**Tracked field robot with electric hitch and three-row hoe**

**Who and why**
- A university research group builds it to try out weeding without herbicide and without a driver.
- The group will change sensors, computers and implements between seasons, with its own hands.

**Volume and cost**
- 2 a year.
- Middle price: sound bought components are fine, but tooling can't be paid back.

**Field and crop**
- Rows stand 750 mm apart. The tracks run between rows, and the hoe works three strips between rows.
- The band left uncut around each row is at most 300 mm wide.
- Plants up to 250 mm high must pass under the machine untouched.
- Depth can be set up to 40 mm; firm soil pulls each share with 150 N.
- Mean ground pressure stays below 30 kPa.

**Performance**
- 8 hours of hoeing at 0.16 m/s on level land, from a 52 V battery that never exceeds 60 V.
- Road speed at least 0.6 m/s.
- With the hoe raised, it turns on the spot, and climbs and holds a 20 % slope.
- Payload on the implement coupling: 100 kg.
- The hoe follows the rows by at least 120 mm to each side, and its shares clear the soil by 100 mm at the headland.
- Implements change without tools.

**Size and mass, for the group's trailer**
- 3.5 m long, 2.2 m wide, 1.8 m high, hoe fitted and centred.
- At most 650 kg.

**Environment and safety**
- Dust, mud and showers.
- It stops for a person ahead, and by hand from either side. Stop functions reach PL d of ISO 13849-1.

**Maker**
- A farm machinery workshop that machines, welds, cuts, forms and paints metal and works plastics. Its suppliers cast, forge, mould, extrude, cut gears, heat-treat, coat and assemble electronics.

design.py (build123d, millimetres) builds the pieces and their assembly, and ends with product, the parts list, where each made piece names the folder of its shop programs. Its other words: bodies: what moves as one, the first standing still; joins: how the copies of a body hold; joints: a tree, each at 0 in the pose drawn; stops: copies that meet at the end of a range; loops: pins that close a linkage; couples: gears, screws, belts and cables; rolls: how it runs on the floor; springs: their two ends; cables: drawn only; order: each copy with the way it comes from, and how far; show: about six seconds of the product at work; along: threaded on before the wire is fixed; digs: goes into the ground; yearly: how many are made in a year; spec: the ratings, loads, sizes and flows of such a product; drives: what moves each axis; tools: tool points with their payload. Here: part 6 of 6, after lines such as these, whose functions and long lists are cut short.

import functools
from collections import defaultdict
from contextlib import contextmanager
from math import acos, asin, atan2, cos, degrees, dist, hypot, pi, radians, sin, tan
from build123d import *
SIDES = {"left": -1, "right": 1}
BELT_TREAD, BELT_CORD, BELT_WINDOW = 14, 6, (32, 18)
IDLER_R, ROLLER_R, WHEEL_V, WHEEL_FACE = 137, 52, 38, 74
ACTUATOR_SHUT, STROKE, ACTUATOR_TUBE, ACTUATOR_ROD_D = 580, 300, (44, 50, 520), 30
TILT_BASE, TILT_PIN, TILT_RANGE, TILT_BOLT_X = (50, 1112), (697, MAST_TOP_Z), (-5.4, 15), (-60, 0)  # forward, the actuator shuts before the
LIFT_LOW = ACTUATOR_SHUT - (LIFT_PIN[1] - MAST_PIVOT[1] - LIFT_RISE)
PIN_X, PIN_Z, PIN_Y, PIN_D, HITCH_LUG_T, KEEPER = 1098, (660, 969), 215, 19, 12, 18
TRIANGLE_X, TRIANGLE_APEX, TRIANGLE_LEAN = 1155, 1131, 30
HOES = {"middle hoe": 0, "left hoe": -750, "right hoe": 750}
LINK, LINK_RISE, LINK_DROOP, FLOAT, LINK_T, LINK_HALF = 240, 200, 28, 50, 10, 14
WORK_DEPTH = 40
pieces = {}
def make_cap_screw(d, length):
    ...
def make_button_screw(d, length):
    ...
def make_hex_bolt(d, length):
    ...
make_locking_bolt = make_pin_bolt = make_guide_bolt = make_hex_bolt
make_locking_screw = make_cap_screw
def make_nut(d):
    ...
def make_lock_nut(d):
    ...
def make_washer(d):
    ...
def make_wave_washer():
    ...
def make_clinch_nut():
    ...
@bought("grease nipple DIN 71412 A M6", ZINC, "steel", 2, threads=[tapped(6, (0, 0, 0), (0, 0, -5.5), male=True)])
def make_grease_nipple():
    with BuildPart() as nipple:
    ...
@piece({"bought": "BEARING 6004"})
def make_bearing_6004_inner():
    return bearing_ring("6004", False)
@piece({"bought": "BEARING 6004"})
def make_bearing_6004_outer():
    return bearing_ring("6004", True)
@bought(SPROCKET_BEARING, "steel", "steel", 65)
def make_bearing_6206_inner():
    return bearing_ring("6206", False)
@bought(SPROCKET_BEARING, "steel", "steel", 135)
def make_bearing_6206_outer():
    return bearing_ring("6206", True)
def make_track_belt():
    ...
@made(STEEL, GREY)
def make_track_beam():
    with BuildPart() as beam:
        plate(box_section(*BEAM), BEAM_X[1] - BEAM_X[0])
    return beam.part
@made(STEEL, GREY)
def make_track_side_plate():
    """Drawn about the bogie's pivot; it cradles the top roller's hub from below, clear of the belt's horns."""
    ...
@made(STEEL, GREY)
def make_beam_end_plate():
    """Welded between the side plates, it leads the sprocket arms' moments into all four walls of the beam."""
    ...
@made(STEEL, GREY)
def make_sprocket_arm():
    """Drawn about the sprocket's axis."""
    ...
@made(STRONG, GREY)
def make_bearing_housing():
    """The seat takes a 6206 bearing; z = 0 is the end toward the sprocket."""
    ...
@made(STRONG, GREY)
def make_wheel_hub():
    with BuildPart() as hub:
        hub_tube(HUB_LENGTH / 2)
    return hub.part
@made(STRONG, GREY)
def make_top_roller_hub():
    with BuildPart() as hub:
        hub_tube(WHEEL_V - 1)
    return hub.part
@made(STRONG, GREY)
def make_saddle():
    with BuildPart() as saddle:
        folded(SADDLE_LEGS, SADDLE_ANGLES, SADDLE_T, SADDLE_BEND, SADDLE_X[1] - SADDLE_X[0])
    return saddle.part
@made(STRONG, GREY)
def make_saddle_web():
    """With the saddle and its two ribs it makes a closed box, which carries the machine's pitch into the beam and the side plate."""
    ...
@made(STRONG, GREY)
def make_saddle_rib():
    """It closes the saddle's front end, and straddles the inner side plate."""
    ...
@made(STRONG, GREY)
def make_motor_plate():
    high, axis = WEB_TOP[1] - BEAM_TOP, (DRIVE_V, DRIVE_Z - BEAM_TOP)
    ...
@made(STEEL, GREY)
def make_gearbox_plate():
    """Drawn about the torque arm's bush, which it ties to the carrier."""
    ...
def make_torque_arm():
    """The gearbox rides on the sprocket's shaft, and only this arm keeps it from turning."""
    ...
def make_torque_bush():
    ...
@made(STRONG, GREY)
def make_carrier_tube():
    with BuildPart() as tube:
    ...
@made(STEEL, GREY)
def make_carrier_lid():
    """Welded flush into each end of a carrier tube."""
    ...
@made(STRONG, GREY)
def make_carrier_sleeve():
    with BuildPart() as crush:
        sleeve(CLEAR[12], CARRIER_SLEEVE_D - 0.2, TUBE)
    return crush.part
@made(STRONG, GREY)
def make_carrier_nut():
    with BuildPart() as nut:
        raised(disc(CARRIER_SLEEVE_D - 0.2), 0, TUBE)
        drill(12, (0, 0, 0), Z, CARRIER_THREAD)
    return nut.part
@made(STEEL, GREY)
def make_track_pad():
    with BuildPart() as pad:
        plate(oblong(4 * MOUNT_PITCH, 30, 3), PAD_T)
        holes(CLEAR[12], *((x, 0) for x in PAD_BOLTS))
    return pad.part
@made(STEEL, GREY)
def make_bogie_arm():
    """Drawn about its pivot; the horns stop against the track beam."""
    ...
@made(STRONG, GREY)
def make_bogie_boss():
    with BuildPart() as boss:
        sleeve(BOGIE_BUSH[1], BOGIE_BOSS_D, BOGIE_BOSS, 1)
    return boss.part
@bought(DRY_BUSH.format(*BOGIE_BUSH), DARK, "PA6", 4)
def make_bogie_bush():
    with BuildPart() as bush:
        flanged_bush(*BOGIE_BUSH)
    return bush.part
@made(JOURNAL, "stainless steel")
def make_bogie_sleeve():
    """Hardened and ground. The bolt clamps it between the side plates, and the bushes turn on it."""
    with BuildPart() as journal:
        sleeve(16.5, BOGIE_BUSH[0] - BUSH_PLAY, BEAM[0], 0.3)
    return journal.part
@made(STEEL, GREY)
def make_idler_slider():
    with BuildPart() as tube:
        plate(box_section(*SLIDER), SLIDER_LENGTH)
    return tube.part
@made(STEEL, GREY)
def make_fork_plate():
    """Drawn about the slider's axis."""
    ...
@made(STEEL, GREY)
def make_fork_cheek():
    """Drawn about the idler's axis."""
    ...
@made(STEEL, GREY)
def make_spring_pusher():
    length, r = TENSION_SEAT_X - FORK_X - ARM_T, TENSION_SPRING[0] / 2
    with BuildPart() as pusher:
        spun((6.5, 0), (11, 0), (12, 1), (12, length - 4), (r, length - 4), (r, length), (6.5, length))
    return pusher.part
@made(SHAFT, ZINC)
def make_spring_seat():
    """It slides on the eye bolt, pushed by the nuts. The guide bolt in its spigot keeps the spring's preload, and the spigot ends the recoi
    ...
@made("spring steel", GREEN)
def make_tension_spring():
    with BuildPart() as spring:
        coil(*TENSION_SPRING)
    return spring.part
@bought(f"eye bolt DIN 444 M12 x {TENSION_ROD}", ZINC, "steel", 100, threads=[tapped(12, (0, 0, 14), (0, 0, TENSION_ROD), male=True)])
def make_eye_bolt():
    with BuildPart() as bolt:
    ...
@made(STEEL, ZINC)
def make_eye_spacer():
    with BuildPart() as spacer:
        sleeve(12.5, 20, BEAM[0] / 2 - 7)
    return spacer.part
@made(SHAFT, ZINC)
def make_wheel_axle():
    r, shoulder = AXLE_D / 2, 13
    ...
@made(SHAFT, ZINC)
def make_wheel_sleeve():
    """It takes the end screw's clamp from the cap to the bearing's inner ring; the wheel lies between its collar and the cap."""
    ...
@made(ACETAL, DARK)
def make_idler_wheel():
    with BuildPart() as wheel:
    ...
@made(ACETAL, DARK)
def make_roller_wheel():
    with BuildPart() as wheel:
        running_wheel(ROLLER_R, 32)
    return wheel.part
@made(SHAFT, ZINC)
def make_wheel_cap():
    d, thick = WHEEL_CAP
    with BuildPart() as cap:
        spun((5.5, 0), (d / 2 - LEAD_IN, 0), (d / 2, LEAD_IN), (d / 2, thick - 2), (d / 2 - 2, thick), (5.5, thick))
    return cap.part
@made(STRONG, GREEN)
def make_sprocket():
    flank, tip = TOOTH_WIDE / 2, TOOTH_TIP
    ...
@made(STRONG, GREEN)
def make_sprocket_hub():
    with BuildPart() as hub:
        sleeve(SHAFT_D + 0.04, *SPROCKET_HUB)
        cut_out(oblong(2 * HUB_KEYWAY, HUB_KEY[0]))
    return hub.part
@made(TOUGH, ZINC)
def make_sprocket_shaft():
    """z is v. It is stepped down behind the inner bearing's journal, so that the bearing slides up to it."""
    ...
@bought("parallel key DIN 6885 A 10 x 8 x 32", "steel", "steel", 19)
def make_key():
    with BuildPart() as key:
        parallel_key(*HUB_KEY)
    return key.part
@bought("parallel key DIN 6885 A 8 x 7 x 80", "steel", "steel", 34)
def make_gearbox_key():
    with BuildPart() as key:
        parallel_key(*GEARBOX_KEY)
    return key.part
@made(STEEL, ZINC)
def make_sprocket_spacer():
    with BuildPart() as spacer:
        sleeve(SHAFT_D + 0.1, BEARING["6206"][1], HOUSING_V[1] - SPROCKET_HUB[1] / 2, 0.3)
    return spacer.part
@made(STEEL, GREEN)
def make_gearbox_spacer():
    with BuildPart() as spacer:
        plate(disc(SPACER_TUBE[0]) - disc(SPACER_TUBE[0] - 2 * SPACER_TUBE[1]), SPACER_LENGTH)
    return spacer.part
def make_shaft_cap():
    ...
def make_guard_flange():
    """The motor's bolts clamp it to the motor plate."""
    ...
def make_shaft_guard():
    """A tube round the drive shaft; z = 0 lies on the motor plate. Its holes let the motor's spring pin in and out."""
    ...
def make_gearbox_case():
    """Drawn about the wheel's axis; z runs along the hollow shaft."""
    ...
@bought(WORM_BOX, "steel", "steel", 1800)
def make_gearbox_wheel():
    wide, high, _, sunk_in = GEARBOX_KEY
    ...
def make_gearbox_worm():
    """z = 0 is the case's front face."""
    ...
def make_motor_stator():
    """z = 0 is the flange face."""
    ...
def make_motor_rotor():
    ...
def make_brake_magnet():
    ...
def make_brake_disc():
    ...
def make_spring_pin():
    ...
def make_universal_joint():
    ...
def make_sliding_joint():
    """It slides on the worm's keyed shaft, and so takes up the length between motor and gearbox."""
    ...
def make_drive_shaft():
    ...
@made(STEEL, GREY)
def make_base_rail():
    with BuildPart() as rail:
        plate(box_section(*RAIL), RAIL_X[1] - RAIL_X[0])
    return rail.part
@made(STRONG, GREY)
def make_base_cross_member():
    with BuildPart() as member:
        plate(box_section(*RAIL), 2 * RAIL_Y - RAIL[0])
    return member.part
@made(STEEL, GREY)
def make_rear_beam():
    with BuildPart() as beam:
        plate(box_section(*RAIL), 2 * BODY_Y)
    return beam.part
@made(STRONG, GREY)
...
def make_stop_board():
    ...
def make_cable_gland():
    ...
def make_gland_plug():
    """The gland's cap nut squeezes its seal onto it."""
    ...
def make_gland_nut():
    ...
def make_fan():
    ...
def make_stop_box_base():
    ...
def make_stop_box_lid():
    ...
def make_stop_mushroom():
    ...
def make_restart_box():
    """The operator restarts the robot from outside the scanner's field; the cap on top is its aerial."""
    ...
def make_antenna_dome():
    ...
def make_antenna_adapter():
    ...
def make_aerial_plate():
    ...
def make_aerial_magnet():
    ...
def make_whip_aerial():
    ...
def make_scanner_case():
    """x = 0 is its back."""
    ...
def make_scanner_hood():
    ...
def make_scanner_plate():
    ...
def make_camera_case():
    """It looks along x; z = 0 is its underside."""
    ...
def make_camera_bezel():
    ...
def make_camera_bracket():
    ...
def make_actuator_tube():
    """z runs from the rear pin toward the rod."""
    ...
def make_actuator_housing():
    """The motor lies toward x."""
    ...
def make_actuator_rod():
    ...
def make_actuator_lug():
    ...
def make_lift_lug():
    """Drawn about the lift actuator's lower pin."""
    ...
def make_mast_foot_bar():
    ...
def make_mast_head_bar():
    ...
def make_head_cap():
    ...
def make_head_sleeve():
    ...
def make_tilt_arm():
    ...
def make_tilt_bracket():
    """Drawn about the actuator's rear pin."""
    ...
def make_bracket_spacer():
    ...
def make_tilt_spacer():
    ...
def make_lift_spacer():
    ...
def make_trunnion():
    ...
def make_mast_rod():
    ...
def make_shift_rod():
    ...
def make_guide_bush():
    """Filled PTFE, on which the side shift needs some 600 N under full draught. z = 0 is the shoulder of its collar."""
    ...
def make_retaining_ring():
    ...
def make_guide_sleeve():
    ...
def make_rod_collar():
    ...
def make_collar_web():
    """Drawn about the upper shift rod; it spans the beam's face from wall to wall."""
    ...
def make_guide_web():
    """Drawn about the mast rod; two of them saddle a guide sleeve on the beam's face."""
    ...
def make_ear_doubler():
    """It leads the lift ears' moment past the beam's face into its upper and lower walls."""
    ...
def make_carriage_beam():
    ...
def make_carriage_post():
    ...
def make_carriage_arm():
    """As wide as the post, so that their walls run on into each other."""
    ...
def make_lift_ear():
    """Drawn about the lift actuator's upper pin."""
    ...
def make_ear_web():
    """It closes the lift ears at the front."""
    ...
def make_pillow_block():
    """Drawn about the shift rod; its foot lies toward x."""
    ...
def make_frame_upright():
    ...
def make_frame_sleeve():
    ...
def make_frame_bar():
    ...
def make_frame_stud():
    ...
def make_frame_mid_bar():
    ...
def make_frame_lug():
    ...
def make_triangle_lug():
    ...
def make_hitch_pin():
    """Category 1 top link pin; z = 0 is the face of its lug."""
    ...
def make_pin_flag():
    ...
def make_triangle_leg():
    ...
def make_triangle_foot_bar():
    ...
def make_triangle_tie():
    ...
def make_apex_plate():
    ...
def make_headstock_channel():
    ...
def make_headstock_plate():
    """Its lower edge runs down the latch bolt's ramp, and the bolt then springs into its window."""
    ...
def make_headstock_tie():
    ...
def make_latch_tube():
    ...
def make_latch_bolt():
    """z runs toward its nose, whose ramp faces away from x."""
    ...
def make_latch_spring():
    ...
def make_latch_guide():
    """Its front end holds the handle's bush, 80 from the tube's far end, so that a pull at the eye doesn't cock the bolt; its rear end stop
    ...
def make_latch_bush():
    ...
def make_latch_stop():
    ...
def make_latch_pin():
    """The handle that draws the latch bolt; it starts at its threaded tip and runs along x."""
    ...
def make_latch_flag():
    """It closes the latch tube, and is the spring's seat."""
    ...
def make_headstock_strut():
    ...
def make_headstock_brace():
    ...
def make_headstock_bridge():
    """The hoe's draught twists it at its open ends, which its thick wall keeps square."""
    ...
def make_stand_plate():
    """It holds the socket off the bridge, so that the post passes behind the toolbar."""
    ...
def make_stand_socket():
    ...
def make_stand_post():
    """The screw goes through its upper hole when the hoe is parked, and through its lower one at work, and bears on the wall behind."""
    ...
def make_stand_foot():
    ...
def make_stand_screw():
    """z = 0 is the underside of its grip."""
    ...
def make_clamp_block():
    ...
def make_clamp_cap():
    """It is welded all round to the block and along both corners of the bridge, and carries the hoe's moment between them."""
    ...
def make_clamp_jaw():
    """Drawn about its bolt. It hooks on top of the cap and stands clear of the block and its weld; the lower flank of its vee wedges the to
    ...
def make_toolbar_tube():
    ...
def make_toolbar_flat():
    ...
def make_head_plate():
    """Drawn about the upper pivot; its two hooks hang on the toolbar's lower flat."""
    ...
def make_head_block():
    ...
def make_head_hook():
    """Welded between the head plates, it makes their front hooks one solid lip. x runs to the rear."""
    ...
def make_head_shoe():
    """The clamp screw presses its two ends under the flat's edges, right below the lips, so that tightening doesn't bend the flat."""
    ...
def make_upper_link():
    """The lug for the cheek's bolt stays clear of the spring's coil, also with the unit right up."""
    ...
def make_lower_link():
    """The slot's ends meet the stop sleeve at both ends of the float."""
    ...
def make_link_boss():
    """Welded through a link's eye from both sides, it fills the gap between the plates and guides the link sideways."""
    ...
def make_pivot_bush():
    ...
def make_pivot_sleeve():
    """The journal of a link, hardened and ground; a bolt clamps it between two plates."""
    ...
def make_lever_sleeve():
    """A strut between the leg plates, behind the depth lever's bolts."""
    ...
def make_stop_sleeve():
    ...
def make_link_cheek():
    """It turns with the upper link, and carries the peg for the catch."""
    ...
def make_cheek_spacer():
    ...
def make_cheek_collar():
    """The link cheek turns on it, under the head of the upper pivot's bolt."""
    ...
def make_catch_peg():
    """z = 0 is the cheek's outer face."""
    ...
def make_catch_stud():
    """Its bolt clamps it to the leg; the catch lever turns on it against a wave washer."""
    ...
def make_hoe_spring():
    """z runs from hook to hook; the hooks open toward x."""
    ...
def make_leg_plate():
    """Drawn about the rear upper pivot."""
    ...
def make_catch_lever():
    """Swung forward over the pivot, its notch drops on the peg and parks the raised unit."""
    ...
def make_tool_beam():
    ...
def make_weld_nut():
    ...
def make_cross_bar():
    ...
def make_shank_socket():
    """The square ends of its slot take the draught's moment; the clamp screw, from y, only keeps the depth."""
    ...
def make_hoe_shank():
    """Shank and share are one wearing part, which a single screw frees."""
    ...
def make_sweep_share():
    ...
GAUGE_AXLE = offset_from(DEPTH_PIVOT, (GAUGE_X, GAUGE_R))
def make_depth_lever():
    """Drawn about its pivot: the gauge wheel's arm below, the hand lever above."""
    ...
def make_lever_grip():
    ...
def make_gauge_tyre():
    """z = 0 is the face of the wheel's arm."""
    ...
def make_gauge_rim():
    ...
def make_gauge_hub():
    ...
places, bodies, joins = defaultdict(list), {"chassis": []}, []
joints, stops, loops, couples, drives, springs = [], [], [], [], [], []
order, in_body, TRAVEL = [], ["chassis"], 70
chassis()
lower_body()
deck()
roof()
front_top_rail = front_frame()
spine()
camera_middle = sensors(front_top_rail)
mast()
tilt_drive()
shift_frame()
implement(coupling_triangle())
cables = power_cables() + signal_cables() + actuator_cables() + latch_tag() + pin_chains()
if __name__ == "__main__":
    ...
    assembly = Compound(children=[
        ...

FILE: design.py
        *[at * make_gearbox_case() for at in places["Gearbox case"]],  # Gearbox case
        *[at * make_gearbox_worm() for at in places["Gearbox worm"]],  # Gearbox worm
        *[at * make_torque_arm() for at in places["Torque arm"]],  # Torque arm
        *[at * make_torque_bush() for at in places["Torque bush"]],  # Torque bush
        *[at * make_guard_flange() for at in places["Guard flange"]],  # Guard flange
        *[at * make_shaft_guard() for at in places["Shaft guard"]],  # Shaft guard
        *[at * make_shaft_cap() for at in places["Shaft cap"]],  # Shaft cap
        *[at * make_drive_shaft() for at in places["Drive shaft"]],  # Drive shaft
        *[at * make_universal_joint() for at in places["Universal joint"]],  # Universal joint
        *[at * make_sliding_joint() for at in places["Sliding joint"]],  # Sliding joint
        *[at * make_spring_pin() for at in places["Spring pin"]],  # Spring pin
        *[at * make_motor_rotor() for at in places["Motor rotor"]],  # Motor rotor
        *[at * make_motor_stator() for at in places["Motor stator"]],  # Motor stator
        *[at * make_brake_disc() for at in places["Brake disc"]],  # Brake disc
        *[at * make_brake_magnet() for at in places["Brake magnet"]],  # Brake magnet
        *[at * make_track_belt() for at in places["Track belt"]],  # Track belt
        *[at * make_motor_plug() for at in places["Motor plug"]],  # Motor plug
        *[at * make_sub_frame_cross_member() for at in places["Sub frame cross member"]],  # Sub frame cross member
        *[at * make_battery_bearer() for at in places["Battery bearer"]],  # Battery bearer
        *[at * make_sub_frame_rail() for at in places["Sub frame rail"]],  # Sub frame rail
        *[at * make_front_horn() for at in places["Front horn"]],  # Front horn
        *[at * make_front_weight() for at in places["Front weight"]],  # Front weight
        *[at * make_small_rivet_nut() for at in places["Small rivet nut"]],  # Small rivet nut
        *[at * make_hanger_plate() for at in places["Hanger plate"]],  # Hanger plate
        *[at * make_square_bolt() for at in places["Square bolt"]],  # Square bolt
        *[at * make_clamp_plate() for at in places["Clamp plate"]],  # Clamp plate
        *[at * make_end_sill() for at in places["End sill"]],  # End sill
        *[at * make_side_sill() for at in places["Side sill"]],  # Side sill
        *[at * make_corner_post() for at in places["Corner post"]],  # Corner post
        *[at * make_end_cap() for at in places["End cap"]],  # End cap
        *[at * make_door_buffer() for at in places["Door buffer"]],  # Door buffer
        *[at * make_hammer_nut() for at in places["Hammer nut"]],  # Hammer nut
        *[at * make_panel_block() for at in places["Panel block"]],  # Panel block
        *[at * make_floor() for at in places["Floor"]],  # Floor
        *[at * make_grommet() for at in places["Grommet"]],  # Grommet
        *[at * make_battery_chock() for at in places["Battery chock"]],  # Battery chock
        *[at * make_battery_runner() for at in places["Battery runner"]],  # Battery runner
        *[at * make_battery() for at in places["Battery"]],  # Battery
        *[at * make_battery_strap() for at in places["Battery strap"]],  # Battery strap
        *[at * make_deck_bearer() for at in places["Deck bearer"]],  # Deck bearer
        *[at * make_mid_rail() for at in places["Mid rail"]],  # Mid rail
        *[at * make_side_panel() for at in places["Side panel"]],  # Side panel
        *[at * make_front_wall() for at in places["Front wall"]],  # Front wall
        *[at * make_wall_strip() for at in places["Wall strip"]],  # Wall strip
        *[at * make_rear_wall() for at in places["Rear wall"]],  # Rear wall
        *[at * make_fan() for at in places["Fan"]],  # Fan
        *[at * make_cable_gland() for at in places["Cable gland"]],  # Cable gland
        *[at * make_gland_nut() for at in places["Gland nut"]],  # Gland nut
        *[at * make_gland_plug() for at in places["Gland plug"]],  # Gland plug
        *[at * make_deck() for at in places["Deck"]],  # Deck
        *[at * make_clinch_nut() for at in places["Clinch nut"]],  # Clinch nut
        *[at * make_motor_controller() for at in places["Motor controller"]],  # Motor controller
        *[at * make_receiver_box() for at in places["Receiver box"]],  # Receiver box
        *[at * make_computer() for at in places["Computer"]],  # Computer
        *[at * make_converter_24() for at in places["Converter 24"]],  # Converter 24
        *[at * make_distributor() for at in places["Distributor"]],  # Distributor
        *[at * make_converter_12() for at in places["Converter 12"]],  # Converter 12
        *[at * make_inertial_unit() for at in places["Inertial unit"]],  # Inertial unit
        *[at * make_isolator() for at in places["Isolator"]],  # Isolator
        *[at * make_charge_socket() for at in places["Charge socket"]],  # Charge socket
        *[at * make_router() for at in places["Router"]],  # Router
        *[at * make_power_box_tray() for at in places["Power box tray"]],  # Power box tray
        *[at * make_standoff() for at in places["Standoff"]],  # Standoff
        *[at * make_stop_board() for at in places["Stop board"]],  # Stop board
        *[at * make_contactor() for at in places["Contactor"]],  # Contactor
        *[at * make_fuse_holder() for at in places["Fuse holder"]],  # Fuse holder
        *[at * make_bus_bar() for at in places["Bus bar"]],  # Bus bar
        *[at * make_branch_fuses() for at in places["Branch fuses"]],  # Branch fuses
        *[at * make_precharge_resistor() for at in places["Precharge resistor"]],  # Precharge resistor
        *[at * make_safety_relay() for at in places["Safety relay"]],  # Safety relay
        *[at * make_power_box_cover() for at in places["Power box cover"]],  # Power box cover
        *[at * make_roof_rail() for at in places["Roof rail"]],  # Roof rail
        *[at * make_front_eave() for at in places["Front eave"]],  # Front eave
        *[at * make_rear_eave() for at in places["Rear eave"]],  # Rear eave
        *[at * make_short_post() for at in places["Short post"]],  # Short post
        *[at * make_hood() for at in places["Hood"]],  # Hood
        *[at * make_door_seal() for at in places["Door seal"]],  # Door seal
        *[at * make_side_door() for at in places["Side door"]],  # Side door
        *[at * make_door_handle() for at in places["Door handle"]],  # Door handle
        *[at * make_hinge_frame_leaf() for at in places["Hinge frame leaf"]],  # Hinge frame leaf
        *[at * make_hinge_door_leaf() for at in places["Hinge door leaf"]],  # Hinge door leaf
        *[at * make_front_sill() for at in places["Front sill"]],  # Front sill
        *[at * make_lower_centre_post() for at in places["Lower centre post"]],  # Lower centre post
        *[at * make_front_mid_rail() for at in places["Front mid rail"]],  # Front mid rail
        *[at * make_upper_centre_post() for at in places["Upper centre post"]],  # Upper centre post
        *[at * make_front_foot() for at in places["Front foot"]],  # Front foot
        *[at * make_front_post() for at in places["Front post"]],  # Front post
        *[at * make_angle_bracket() for at in places["Angle bracket"]],  # Angle bracket
        *[at * make_front_top_rail() for at in places["Front top rail"]],  # Front top rail
        *[at * make_rear_post() for at in places["Rear post"]],  # Rear post
        *[at * make_spine() for at in places["Spine"]],  # Spine
        *[at * make_antenna_post() for at in places["Antenna post"]],  # Antenna post
        *[at * make_rear_top_rail() for at in places["Rear top rail"]],  # Rear top rail
        *[at * make_antenna_adapter() for at in places["Antenna adapter"]],  # Antenna adapter
        *[at * make_antenna_dome() for at in places["Antenna dome"]],  # Antenna dome
        *[at * make_stop_box_base() for at in places["Stop box base"]],  # Stop box base
        *[at * make_stop_box_lid() for at in places["Stop box lid"]],  # Stop box lid
        *[at * make_stop_mushroom() for at in places["Stop mushroom"]],  # Stop mushroom
        *[at * make_restart_box() for at in places["Restart box"]],  # Restart box
        *[at * make_aerial_plate() for at in places["Aerial plate"]],  # Aerial plate
        *[at * make_aerial_magnet() for at in places["Aerial magnet"]],  # Aerial magnet
        *[at * make_whip_aerial() for at in places["Whip aerial"]],  # Whip aerial
        *[at * make_scanner_case() for at in places["Scanner case"]],  # Scanner case
        *[at * make_scanner_hood() for at in places["Scanner hood"]],  # Scanner hood
        *[at * make_scanner_plate() for at in places["Scanner plate"]],  # Scanner plate
        *[at * make_camera_bracket() for at in places["Camera bracket"]],  # Camera bracket
        *[at * make_camera_case() for at in places["Camera case"]],  # Camera case
        *[at * make_camera_bezel() for at in places["Camera bezel"]],  # Camera bezel
        *[at * make_mast_foot_bar() for at in places["Mast foot bar"]],  # Mast foot bar
        *[at * make_lift_lug() for at in places["Lift lug"]],  # Lift lug
        *[at * make_mast_rod() for at in places["Mast rod"]],  # Mast rod
        *[at * make_carriage_post() for at in places["Carriage post"]],  # Carriage post
        *[at * make_carriage_beam() for at in places["Carriage beam"]],  # Carriage beam
        *[at * make_guide_web() for at in places["Guide web"]],  # Guide web
        *[at * make_guide_sleeve() for at in places["Guide sleeve"]],  # Guide sleeve
        *[at * make_collar_web() for at in places["Collar web"]],  # Collar web
        *[at * make_rod_collar() for at in places["Rod collar"]],  # Rod collar
        *[at * make_ear_doubler() for at in places["Ear doubler"]],  # Ear doubler
        *[at * make_lift_ear() for at in places["Lift ear"]],  # Lift ear
        *[at * make_ear_web() for at in places["Ear web"]],  # Ear web

        *[at * make_carriage_arm() for at in places["Carriage arm"]],  # Carriage arm
        *[at * make_actuator_lug() for at in places["Actuator lug"]],  # Actuator lug
        *[at * make_guide_bush() for at in places["Guide bush"]],  # Guide bush
        *[at * make_retaining_ring() for at in places["Retaining ring"]],  # Retaining ring
        *[at * make_mast_head_bar() for at in places["Mast head bar"]],  # Mast head bar
        *[at * make_tilt_arm() for at in places["Tilt arm"]],  # Tilt arm
        *[at * make_head_sleeve() for at in places["Head sleeve"]],  # Head sleeve
        *[at * make_head_cap() for at in places["Head cap"]],  # Head cap
        *[at * make_actuator_tube() for at in places["Actuator tube"]],  # Actuator tube
        *[at * make_actuator_housing() for at in places["Actuator housing"]],  # Actuator housing
        *[at * make_actuator_rod() for at in places["Actuator rod"]],  # Actuator rod
        *[at * make_lift_spacer() for at in places["Lift spacer"]],  # Lift spacer
        *[at * make_trunnion() for at in places["Trunnion"]],  # Trunnion
        *[at * make_tilt_bracket() for at in places["Tilt bracket"]],  # Tilt bracket
        *[at * make_bracket_spacer() for at in places["Bracket spacer"]],  # Bracket spacer
        *[at * make_tilt_spacer() for at in places["Tilt spacer"]],  # Tilt spacer
        *[at * make_shift_rod() for at in places["Shift rod"]],  # Shift rod
        *[at * make_pillow_block() for at in places["Pillow block"]],  # Pillow block
        *[at * make_frame_stud() for at in places["Frame stud"]],  # Frame stud
        *[at * make_frame_mid_bar() for at in places["Frame mid bar"]],  # Frame mid bar
        *[at * make_frame_bar() for at in places["Frame bar"]],  # Frame bar
        *[at * make_frame_upright() for at in places["Frame upright"]],  # Frame upright
        *[at * make_frame_sleeve() for at in places["Frame sleeve"]],  # Frame sleeve
        *[at * make_frame_lug() for at in places["Frame lug"]],  # Frame lug
        *[at * make_triangle_foot_bar() for at in places["Triangle foot bar"]],  # Triangle foot bar
        *[at * make_triangle_leg() for at in places["Triangle leg"]],  # Triangle leg
        *[at * make_apex_plate() for at in places["Apex plate"]],  # Apex plate
        *[at * make_triangle_tie() for at in places["Triangle tie"]],  # Triangle tie
        *[at * make_latch_tube() for at in places["Latch tube"]],  # Latch tube
        *[at * make_triangle_lug() for at in places["Triangle lug"]],  # Triangle lug
        *[at * make_latch_pin() for at in places["Latch pin"]],  # Latch pin
        *[at * make_latch_stop() for at in places["Latch stop"]],  # Latch stop
        *[at * make_latch_flag() for at in places["Latch flag"]],  # Latch flag
        *[at * make_latch_guide() for at in places["Latch guide"]],  # Latch guide
        *[at * make_latch_bush() for at in places["Latch bush"]],  # Latch bush
        *[at * make_latch_spring() for at in places["Latch spring"]],  # Latch spring
        *[at * make_latch_bolt() for at in places["Latch bolt"]],  # Latch bolt
        *[at * make_hitch_pin() for at in places["Hitch pin"]],  # Hitch pin
        *[at * make_pin_flag() for at in places["Pin flag"]],  # Pin flag
        *[at * make_headstock_channel() for at in places["Headstock channel"]],  # Headstock channel
        *[at * make_headstock_tie() for at in places["Headstock tie"]],  # Headstock tie
        *[at * make_headstock_plate() for at in places["Headstock plate"]],  # Headstock plate
        *[at * make_headstock_strut() for at in places["Headstock strut"]],  # Headstock strut
        *[at * make_headstock_bridge() for at in places["Headstock bridge"]],  # Headstock bridge
        *[at * make_headstock_brace() for at in places["Headstock brace"]],  # Headstock brace
        *[at * make_stand_plate() for at in places["Stand plate"]],  # Stand plate
        *[at * make_stand_socket() for at in places["Stand socket"]],  # Stand socket
        *[at * make_stand_foot() for at in places["Stand foot"]],  # Stand foot
        *[at * make_stand_post() for at in places["Stand post"]],  # Stand post
        *[at * make_stand_screw() for at in places["Stand screw"]],  # Stand screw
        *[at * make_clamp_cap() for at in places["Clamp cap"]],  # Clamp cap
        *[at * make_clamp_block() for at in places["Clamp block"]],  # Clamp block
        *[at * make_toolbar_tube() for at in places["Toolbar tube"]],  # Toolbar tube
        *[at * make_toolbar_flat() for at in places["Toolbar flat"]],  # Toolbar flat
        *[at * make_clamp_jaw() for at in places["Clamp jaw"]],  # Clamp jaw
        *[at * make_tool_beam() for at in places["Tool beam"]],  # Tool beam
        *[at * make_weld_nut() for at in places["Weld nut"]],  # Weld nut
        *[at * make_lever_sleeve() for at in places["Lever sleeve"]],  # Lever sleeve
        *[at * make_pivot_sleeve() for at in places["Pivot sleeve"]],  # Pivot sleeve
        *[at * make_leg_plate() for at in places["Leg plate"]],  # Leg plate
        *[at * make_shank_socket() for at in places["Shank socket"]],  # Shank socket
        *[at * make_cross_bar() for at in places["Cross bar"]],  # Cross bar
        *[at * make_sweep_share() for at in places["Sweep share"]],  # Sweep share
        *[at * make_hoe_shank() for at in places["Hoe shank"]],  # Hoe shank
        *[at * make_depth_lever() for at in places["Depth lever"]],  # Depth lever
        *[at * make_lever_grip() for at in places["Lever grip"]],  # Lever grip
        *[at * make_gauge_hub() for at in places["Gauge hub"]],  # Gauge hub
        *[at * make_gauge_tyre() for at in places["Gauge tyre"]],  # Gauge tyre
        *[at * make_gauge_rim() for at in places["Gauge rim"]],  # Gauge rim
        *[at * make_upper_link() for at in places["Upper link"]],  # Upper link
        *[at * make_link_boss() for at in places["Link boss"]],  # Link boss
        *[at * make_pivot_bush() for at in places["Pivot bush"]],  # Pivot bush
        *[at * make_lower_link() for at in places["Lower link"]],  # Lower link
        *[at * make_stop_sleeve() for at in places["Stop sleeve"]],  # Stop sleeve
        *[at * make_head_block() for at in places["Head block"]],  # Head block
        *[at * make_head_plate() for at in places["Head plate"]],  # Head plate
        *[at * make_head_hook() for at in places["Head hook"]],  # Head hook
        *[at * make_head_shoe() for at in places["Head shoe"]],  # Head shoe
        *[at * make_hoe_spring() for at in places["Hoe spring"]],  # Hoe spring
        *[at * make_cheek_spacer() for at in places["Cheek spacer"]],  # Cheek spacer
        *[at * make_link_cheek() for at in places["Link cheek"]],  # Link cheek
        *[at * make_catch_peg() for at in places["Catch peg"]],  # Catch peg
        *[at * make_cheek_collar() for at in places["Cheek collar"]],  # Cheek collar
        *[at * make_catch_stud() for at in places["Catch stud"]],  # Catch stud
        *[at * make_wave_washer() for at in places["Wave washer"]],  # Wave washer
        *[at * make_catch_lever() for at in places["Catch lever"]],  # Catch lever
        *[at * make_button_screw(4, 40) for at in places["Button screw M4x40"]],  # Button screw M4x40
        *[at * make_button_screw(6, 12) for at in places["Button screw M6x12"]],  # Button screw M6x12
        *[at * make_button_screw(6, 14) for at in places["Button screw M6x14"]],  # Button screw M6x14
        *[at * make_button_screw(6, 16) for at in places["Button screw M6x16"]],  # Button screw M6x16
        *[at * make_button_screw(6, 20) for at in places["Button screw M6x20"]],  # Button screw M6x20
        *[at * make_button_screw(8, 60) for at in places["Button screw M8x60"]],  # Button screw M8x60
        *[at * make_cap_screw(3, 8) for at in places["Cap screw M3x8"]],  # Cap screw M3x8
        *[at * make_cap_screw(5, 8) for at in places["Cap screw M5x8"]],  # Cap screw M5x8
        *[at * make_cap_screw(5, 10) for at in places["Cap screw M5x10"]],  # Cap screw M5x10
        *[at * make_cap_screw(5, 12) for at in places["Cap screw M5x12"]],  # Cap screw M5x12
        *[at * make_cap_screw(8, 40) for at in places["Cap screw M8x40"]],  # Cap screw M8x40
        *[at * make_cap_screw(8, 45) for at in places["Cap screw M8x45"]],  # Cap screw M8x45
        *[at * make_cap_screw(8, 90) for at in places["Cap screw M8x90"]],  # Cap screw M8x90
        *[at * make_cap_screw(8, 100) for at in places["Cap screw M8x100"]],  # Cap screw M8x100
        *[at * make_cap_screw(10, 65) for at in places["Cap screw M10x65"]],  # Cap screw M10x65
        *[at * make_hex_bolt(8, 35) for at in places["Hex bolt M8x35"]],  # Hex bolt M8x35
        *[at * make_hex_bolt(8, 40) for at in places["Hex bolt M8x40"]],  # Hex bolt M8x40
        *[at * make_hex_bolt(8, 50) for at in places["Hex bolt M8x50"]],  # Hex bolt M8x50
        *[at * make_hex_bolt(8, 65) for at in places["Hex bolt M8x65"]],  # Hex bolt M8x65
        *[at * make_hex_bolt(8, 80) for at in places["Hex bolt M8x80"]],  # Hex bolt M8x80
        *[at * make_hex_bolt(10, 45) for at in places["Hex bolt M10x45"]],  # Hex bolt M10x45
        *[at * make_hex_bolt(10, 55) for at in places["Hex bolt M10x55"]],  # Hex bolt M10x55
        *[at * make_hex_bolt(12, 55) for at in places["Hex bolt M12x55"]],  # Hex bolt M12x55
        *[at * make_hex_bolt(12, 60) for at in places["Hex bolt M12x60"]],  # Hex bolt M12x60
        *[at * make_hex_bolt(12, 65) for at in places["Hex bolt M12x65"]],  # Hex bolt M12x65
        *[at * make_hex_bolt(12, 90) for at in places["Hex bolt M12x90"]],  # Hex bolt M12x90
        *[at * make_hex_bolt(12, 110) for at in places["Hex bolt M12x110"]],  # Hex bolt M12x110
        *[at * make_hex_bolt(12, 120) for at in places["Hex bolt M12x120"]],  # Hex bolt M12x120
        *[at * make_hex_bolt(16, 90) for at in places["Hex bolt M16x90"]],  # Hex bolt M16x90
        *[at * make_guide_bolt(12, 120) for at in places["Guide bolt M12x120"]],  # Guide bolt M12x120
        *[at * make_guide_bolt(12, 180) for at in places["Guide bolt M12x180"]],  # Guide bolt M12x180
        *[at * make_lock_nut(4) for at in places["Lock nut M4"]],  # Lock nut M4
        *[at * make_lock_nut(6) for at in places["Lock nut M6"]],  # Lock nut M6
        *[at * make_lock_nut(8) for at in places["Lock nut M8"]],  # Lock nut M8
        *[at * make_lock_nut(10) for at in places["Lock nut M10"]],  # Lock nut M10
        *[at * make_lock_nut(12) for at in places["Lock nut M12"]],  # Lock nut M12
        *[at * make_lock_nut(16) for at in places["Lock nut M16"]],  # Lock nut M16
        *[at * make_locking_bolt(8, 20) for at in places["Locking bolt M8x20"]],  # Locking bolt M8x20
        *[at * make_locking_bolt(8, 25) for at in places["Locking bolt M8x25"]],  # Locking bolt M8x25
        *[at * make_locking_bolt(10, 16) for at in places["Locking bolt M10x16"]],  # Locking bolt M10x16
        *[at * make_locking_bolt(10, 25) for at in places["Locking bolt M10x25"]],  # Locking bolt M10x25
        *[at * make_locking_bolt(12, 45) for at in places["Locking bolt M12x45"]],  # Locking bolt M12x45
        *[at * make_locking_bolt(12, 65) for at in places["Locking bolt M12x65"]],  # Locking bolt M12x65
        *[at * make_locking_bolt(16, 70) for at in places["Locking bolt M16x70"]],  # Locking bolt M16x70
        *[at * make_locking_screw(5, 55) for at in places["Locking screw M5x55"]],  # Locking screw M5x55
        *[at * make_locking_screw(6, 16) for at in places["Locking screw M6x16"]],  # Locking screw M6x16
        *[at * make_locking_screw(8, 16) for at in places["Locking screw M8x16"]],  # Locking screw M8x16
        *[at * make_locking_screw(10, 30) for at in places["Locking screw M10x30"]],  # Locking screw M10x30
        *[at * make_nut(12) for at in places["Nut M12"]],  # Nut M12
        *[at * make_pin_bolt(12, 65) for at in places["Pin bolt M12x65"]],  # Pin bolt M12x65
        *[at * make_pin_bolt(12, 70) for at in places["Pin bolt M12x70"]],  # Pin bolt M12x70
        *[at * make_pin_bolt(12, 80) for at in places["Pin bolt M12x80"]],  # Pin bolt M12x80
        *[at * make_pin_bolt(12, 140) for at in places["Pin bolt M12x140"]],  # Pin bolt M12x140
        *[at * make_washer(4) for at in places["Washer M4"]],  # Washer M4
        *[at * make_washer(6) for at in places["Washer M6"]],  # Washer M6
        *[at * make_washer(8) for at in places["Washer M8"]],  # Washer M8
    ])

SHARES = [f"Sweep share-{k + 1}" for k in range(len(places["Sweep share"]))]
SHANKS = [name.replace("Sweep share", "Hoe shank") for name in SHARES]
GAUGE_ARM = hypot(*GAUGE_AXLE)
LEVER_SET = degrees(acos((-GAUGE_AXLE[1] - WORK_DEPTH) / GAUGE_ARM) - acos(-GAUGE_AXLE[1] / GAUGE_ARM))


def lowered(drop):
    """The carriage sinks; once the shares are in to their depth, the hoes float up on their gauge wheels."""
    rise = max(0, drop - WORK_DEPTH)
    angle = LINK_DROOP + degrees(asin(rise / LINK - sin(radians(LINK_DROOP)))) + (0.3 if drop else 0)
    return {"lift": -drop, **{f"{unit} float": angle for unit in HOES}}


def driven(way):
    return {"roll": way, **{f"{side} track": degrees(way / (IDLER_R + BELT_CORD)) for side in SIDES}}

product = {
    "name": "Tracked field robot with three-row hoe",
    "yearly": 2,
    "pieces": pieces, "bodies": bodies, "joins": joins, "joints": joints, "stops": stops, "loops": loops, "couples": couples,
    "springs": springs, "drives": drives, "cables": cables, "order": order,
    "rolls": {"along": [-1, 0, 0], "wheels": [[f"{unit} wheel", f"Gauge tyre-{k + 1}"] for k, unit in enumerate(HOES)]},
    "digs": SHANKS + SHARES,
    "tools": [{"on": "Triangle foot bar-1", "at": [TRIANGLE_X, 0, PIN_Z[0]], "payload_kg": 100}],
    "show": [
        {"move": {f"{unit} depth": LEVER_SET for unit in HOES}, "seconds": 0.4},
        *({"move": lowered(drop), "seconds": 0.3, "steady": True} for drop in (40, 80, 120, 160)),
        {"move": {**driven(500), "side shift": 130}, "seconds": 1.2, "steady": True},
        {"move": {**driven(1100), "side shift": -130}, "seconds": 1.6, "steady": True},
        *({"move": {**lowered(drop), "side shift": -130 * drop / 160}, "seconds": 0.3, "steady": True} for drop in (120, 80, 40, 0)),
        {"move": {"lift": LIFT_LOW + STROKE, "tilt": TILT_RANGE[0]}, "seconds": 0.8},
        {"move": driven(1400), "seconds": 1.2},
        {"move": {"lift": 0, "tilt": 0}, "seconds": 0.8},
    ],
    "spec": {
        "grams": 632000,
        "volts": 52, "run_hours": 8,  # at the weeding speed of 0.16 m/s it draws 750 W of its 6.2 kWh
        "loads": [{"on": share, "newtons": 150, "way": [1, 0, 0]} for share in SHARES],  # the pull of firm soil, 40 deep
    },
}
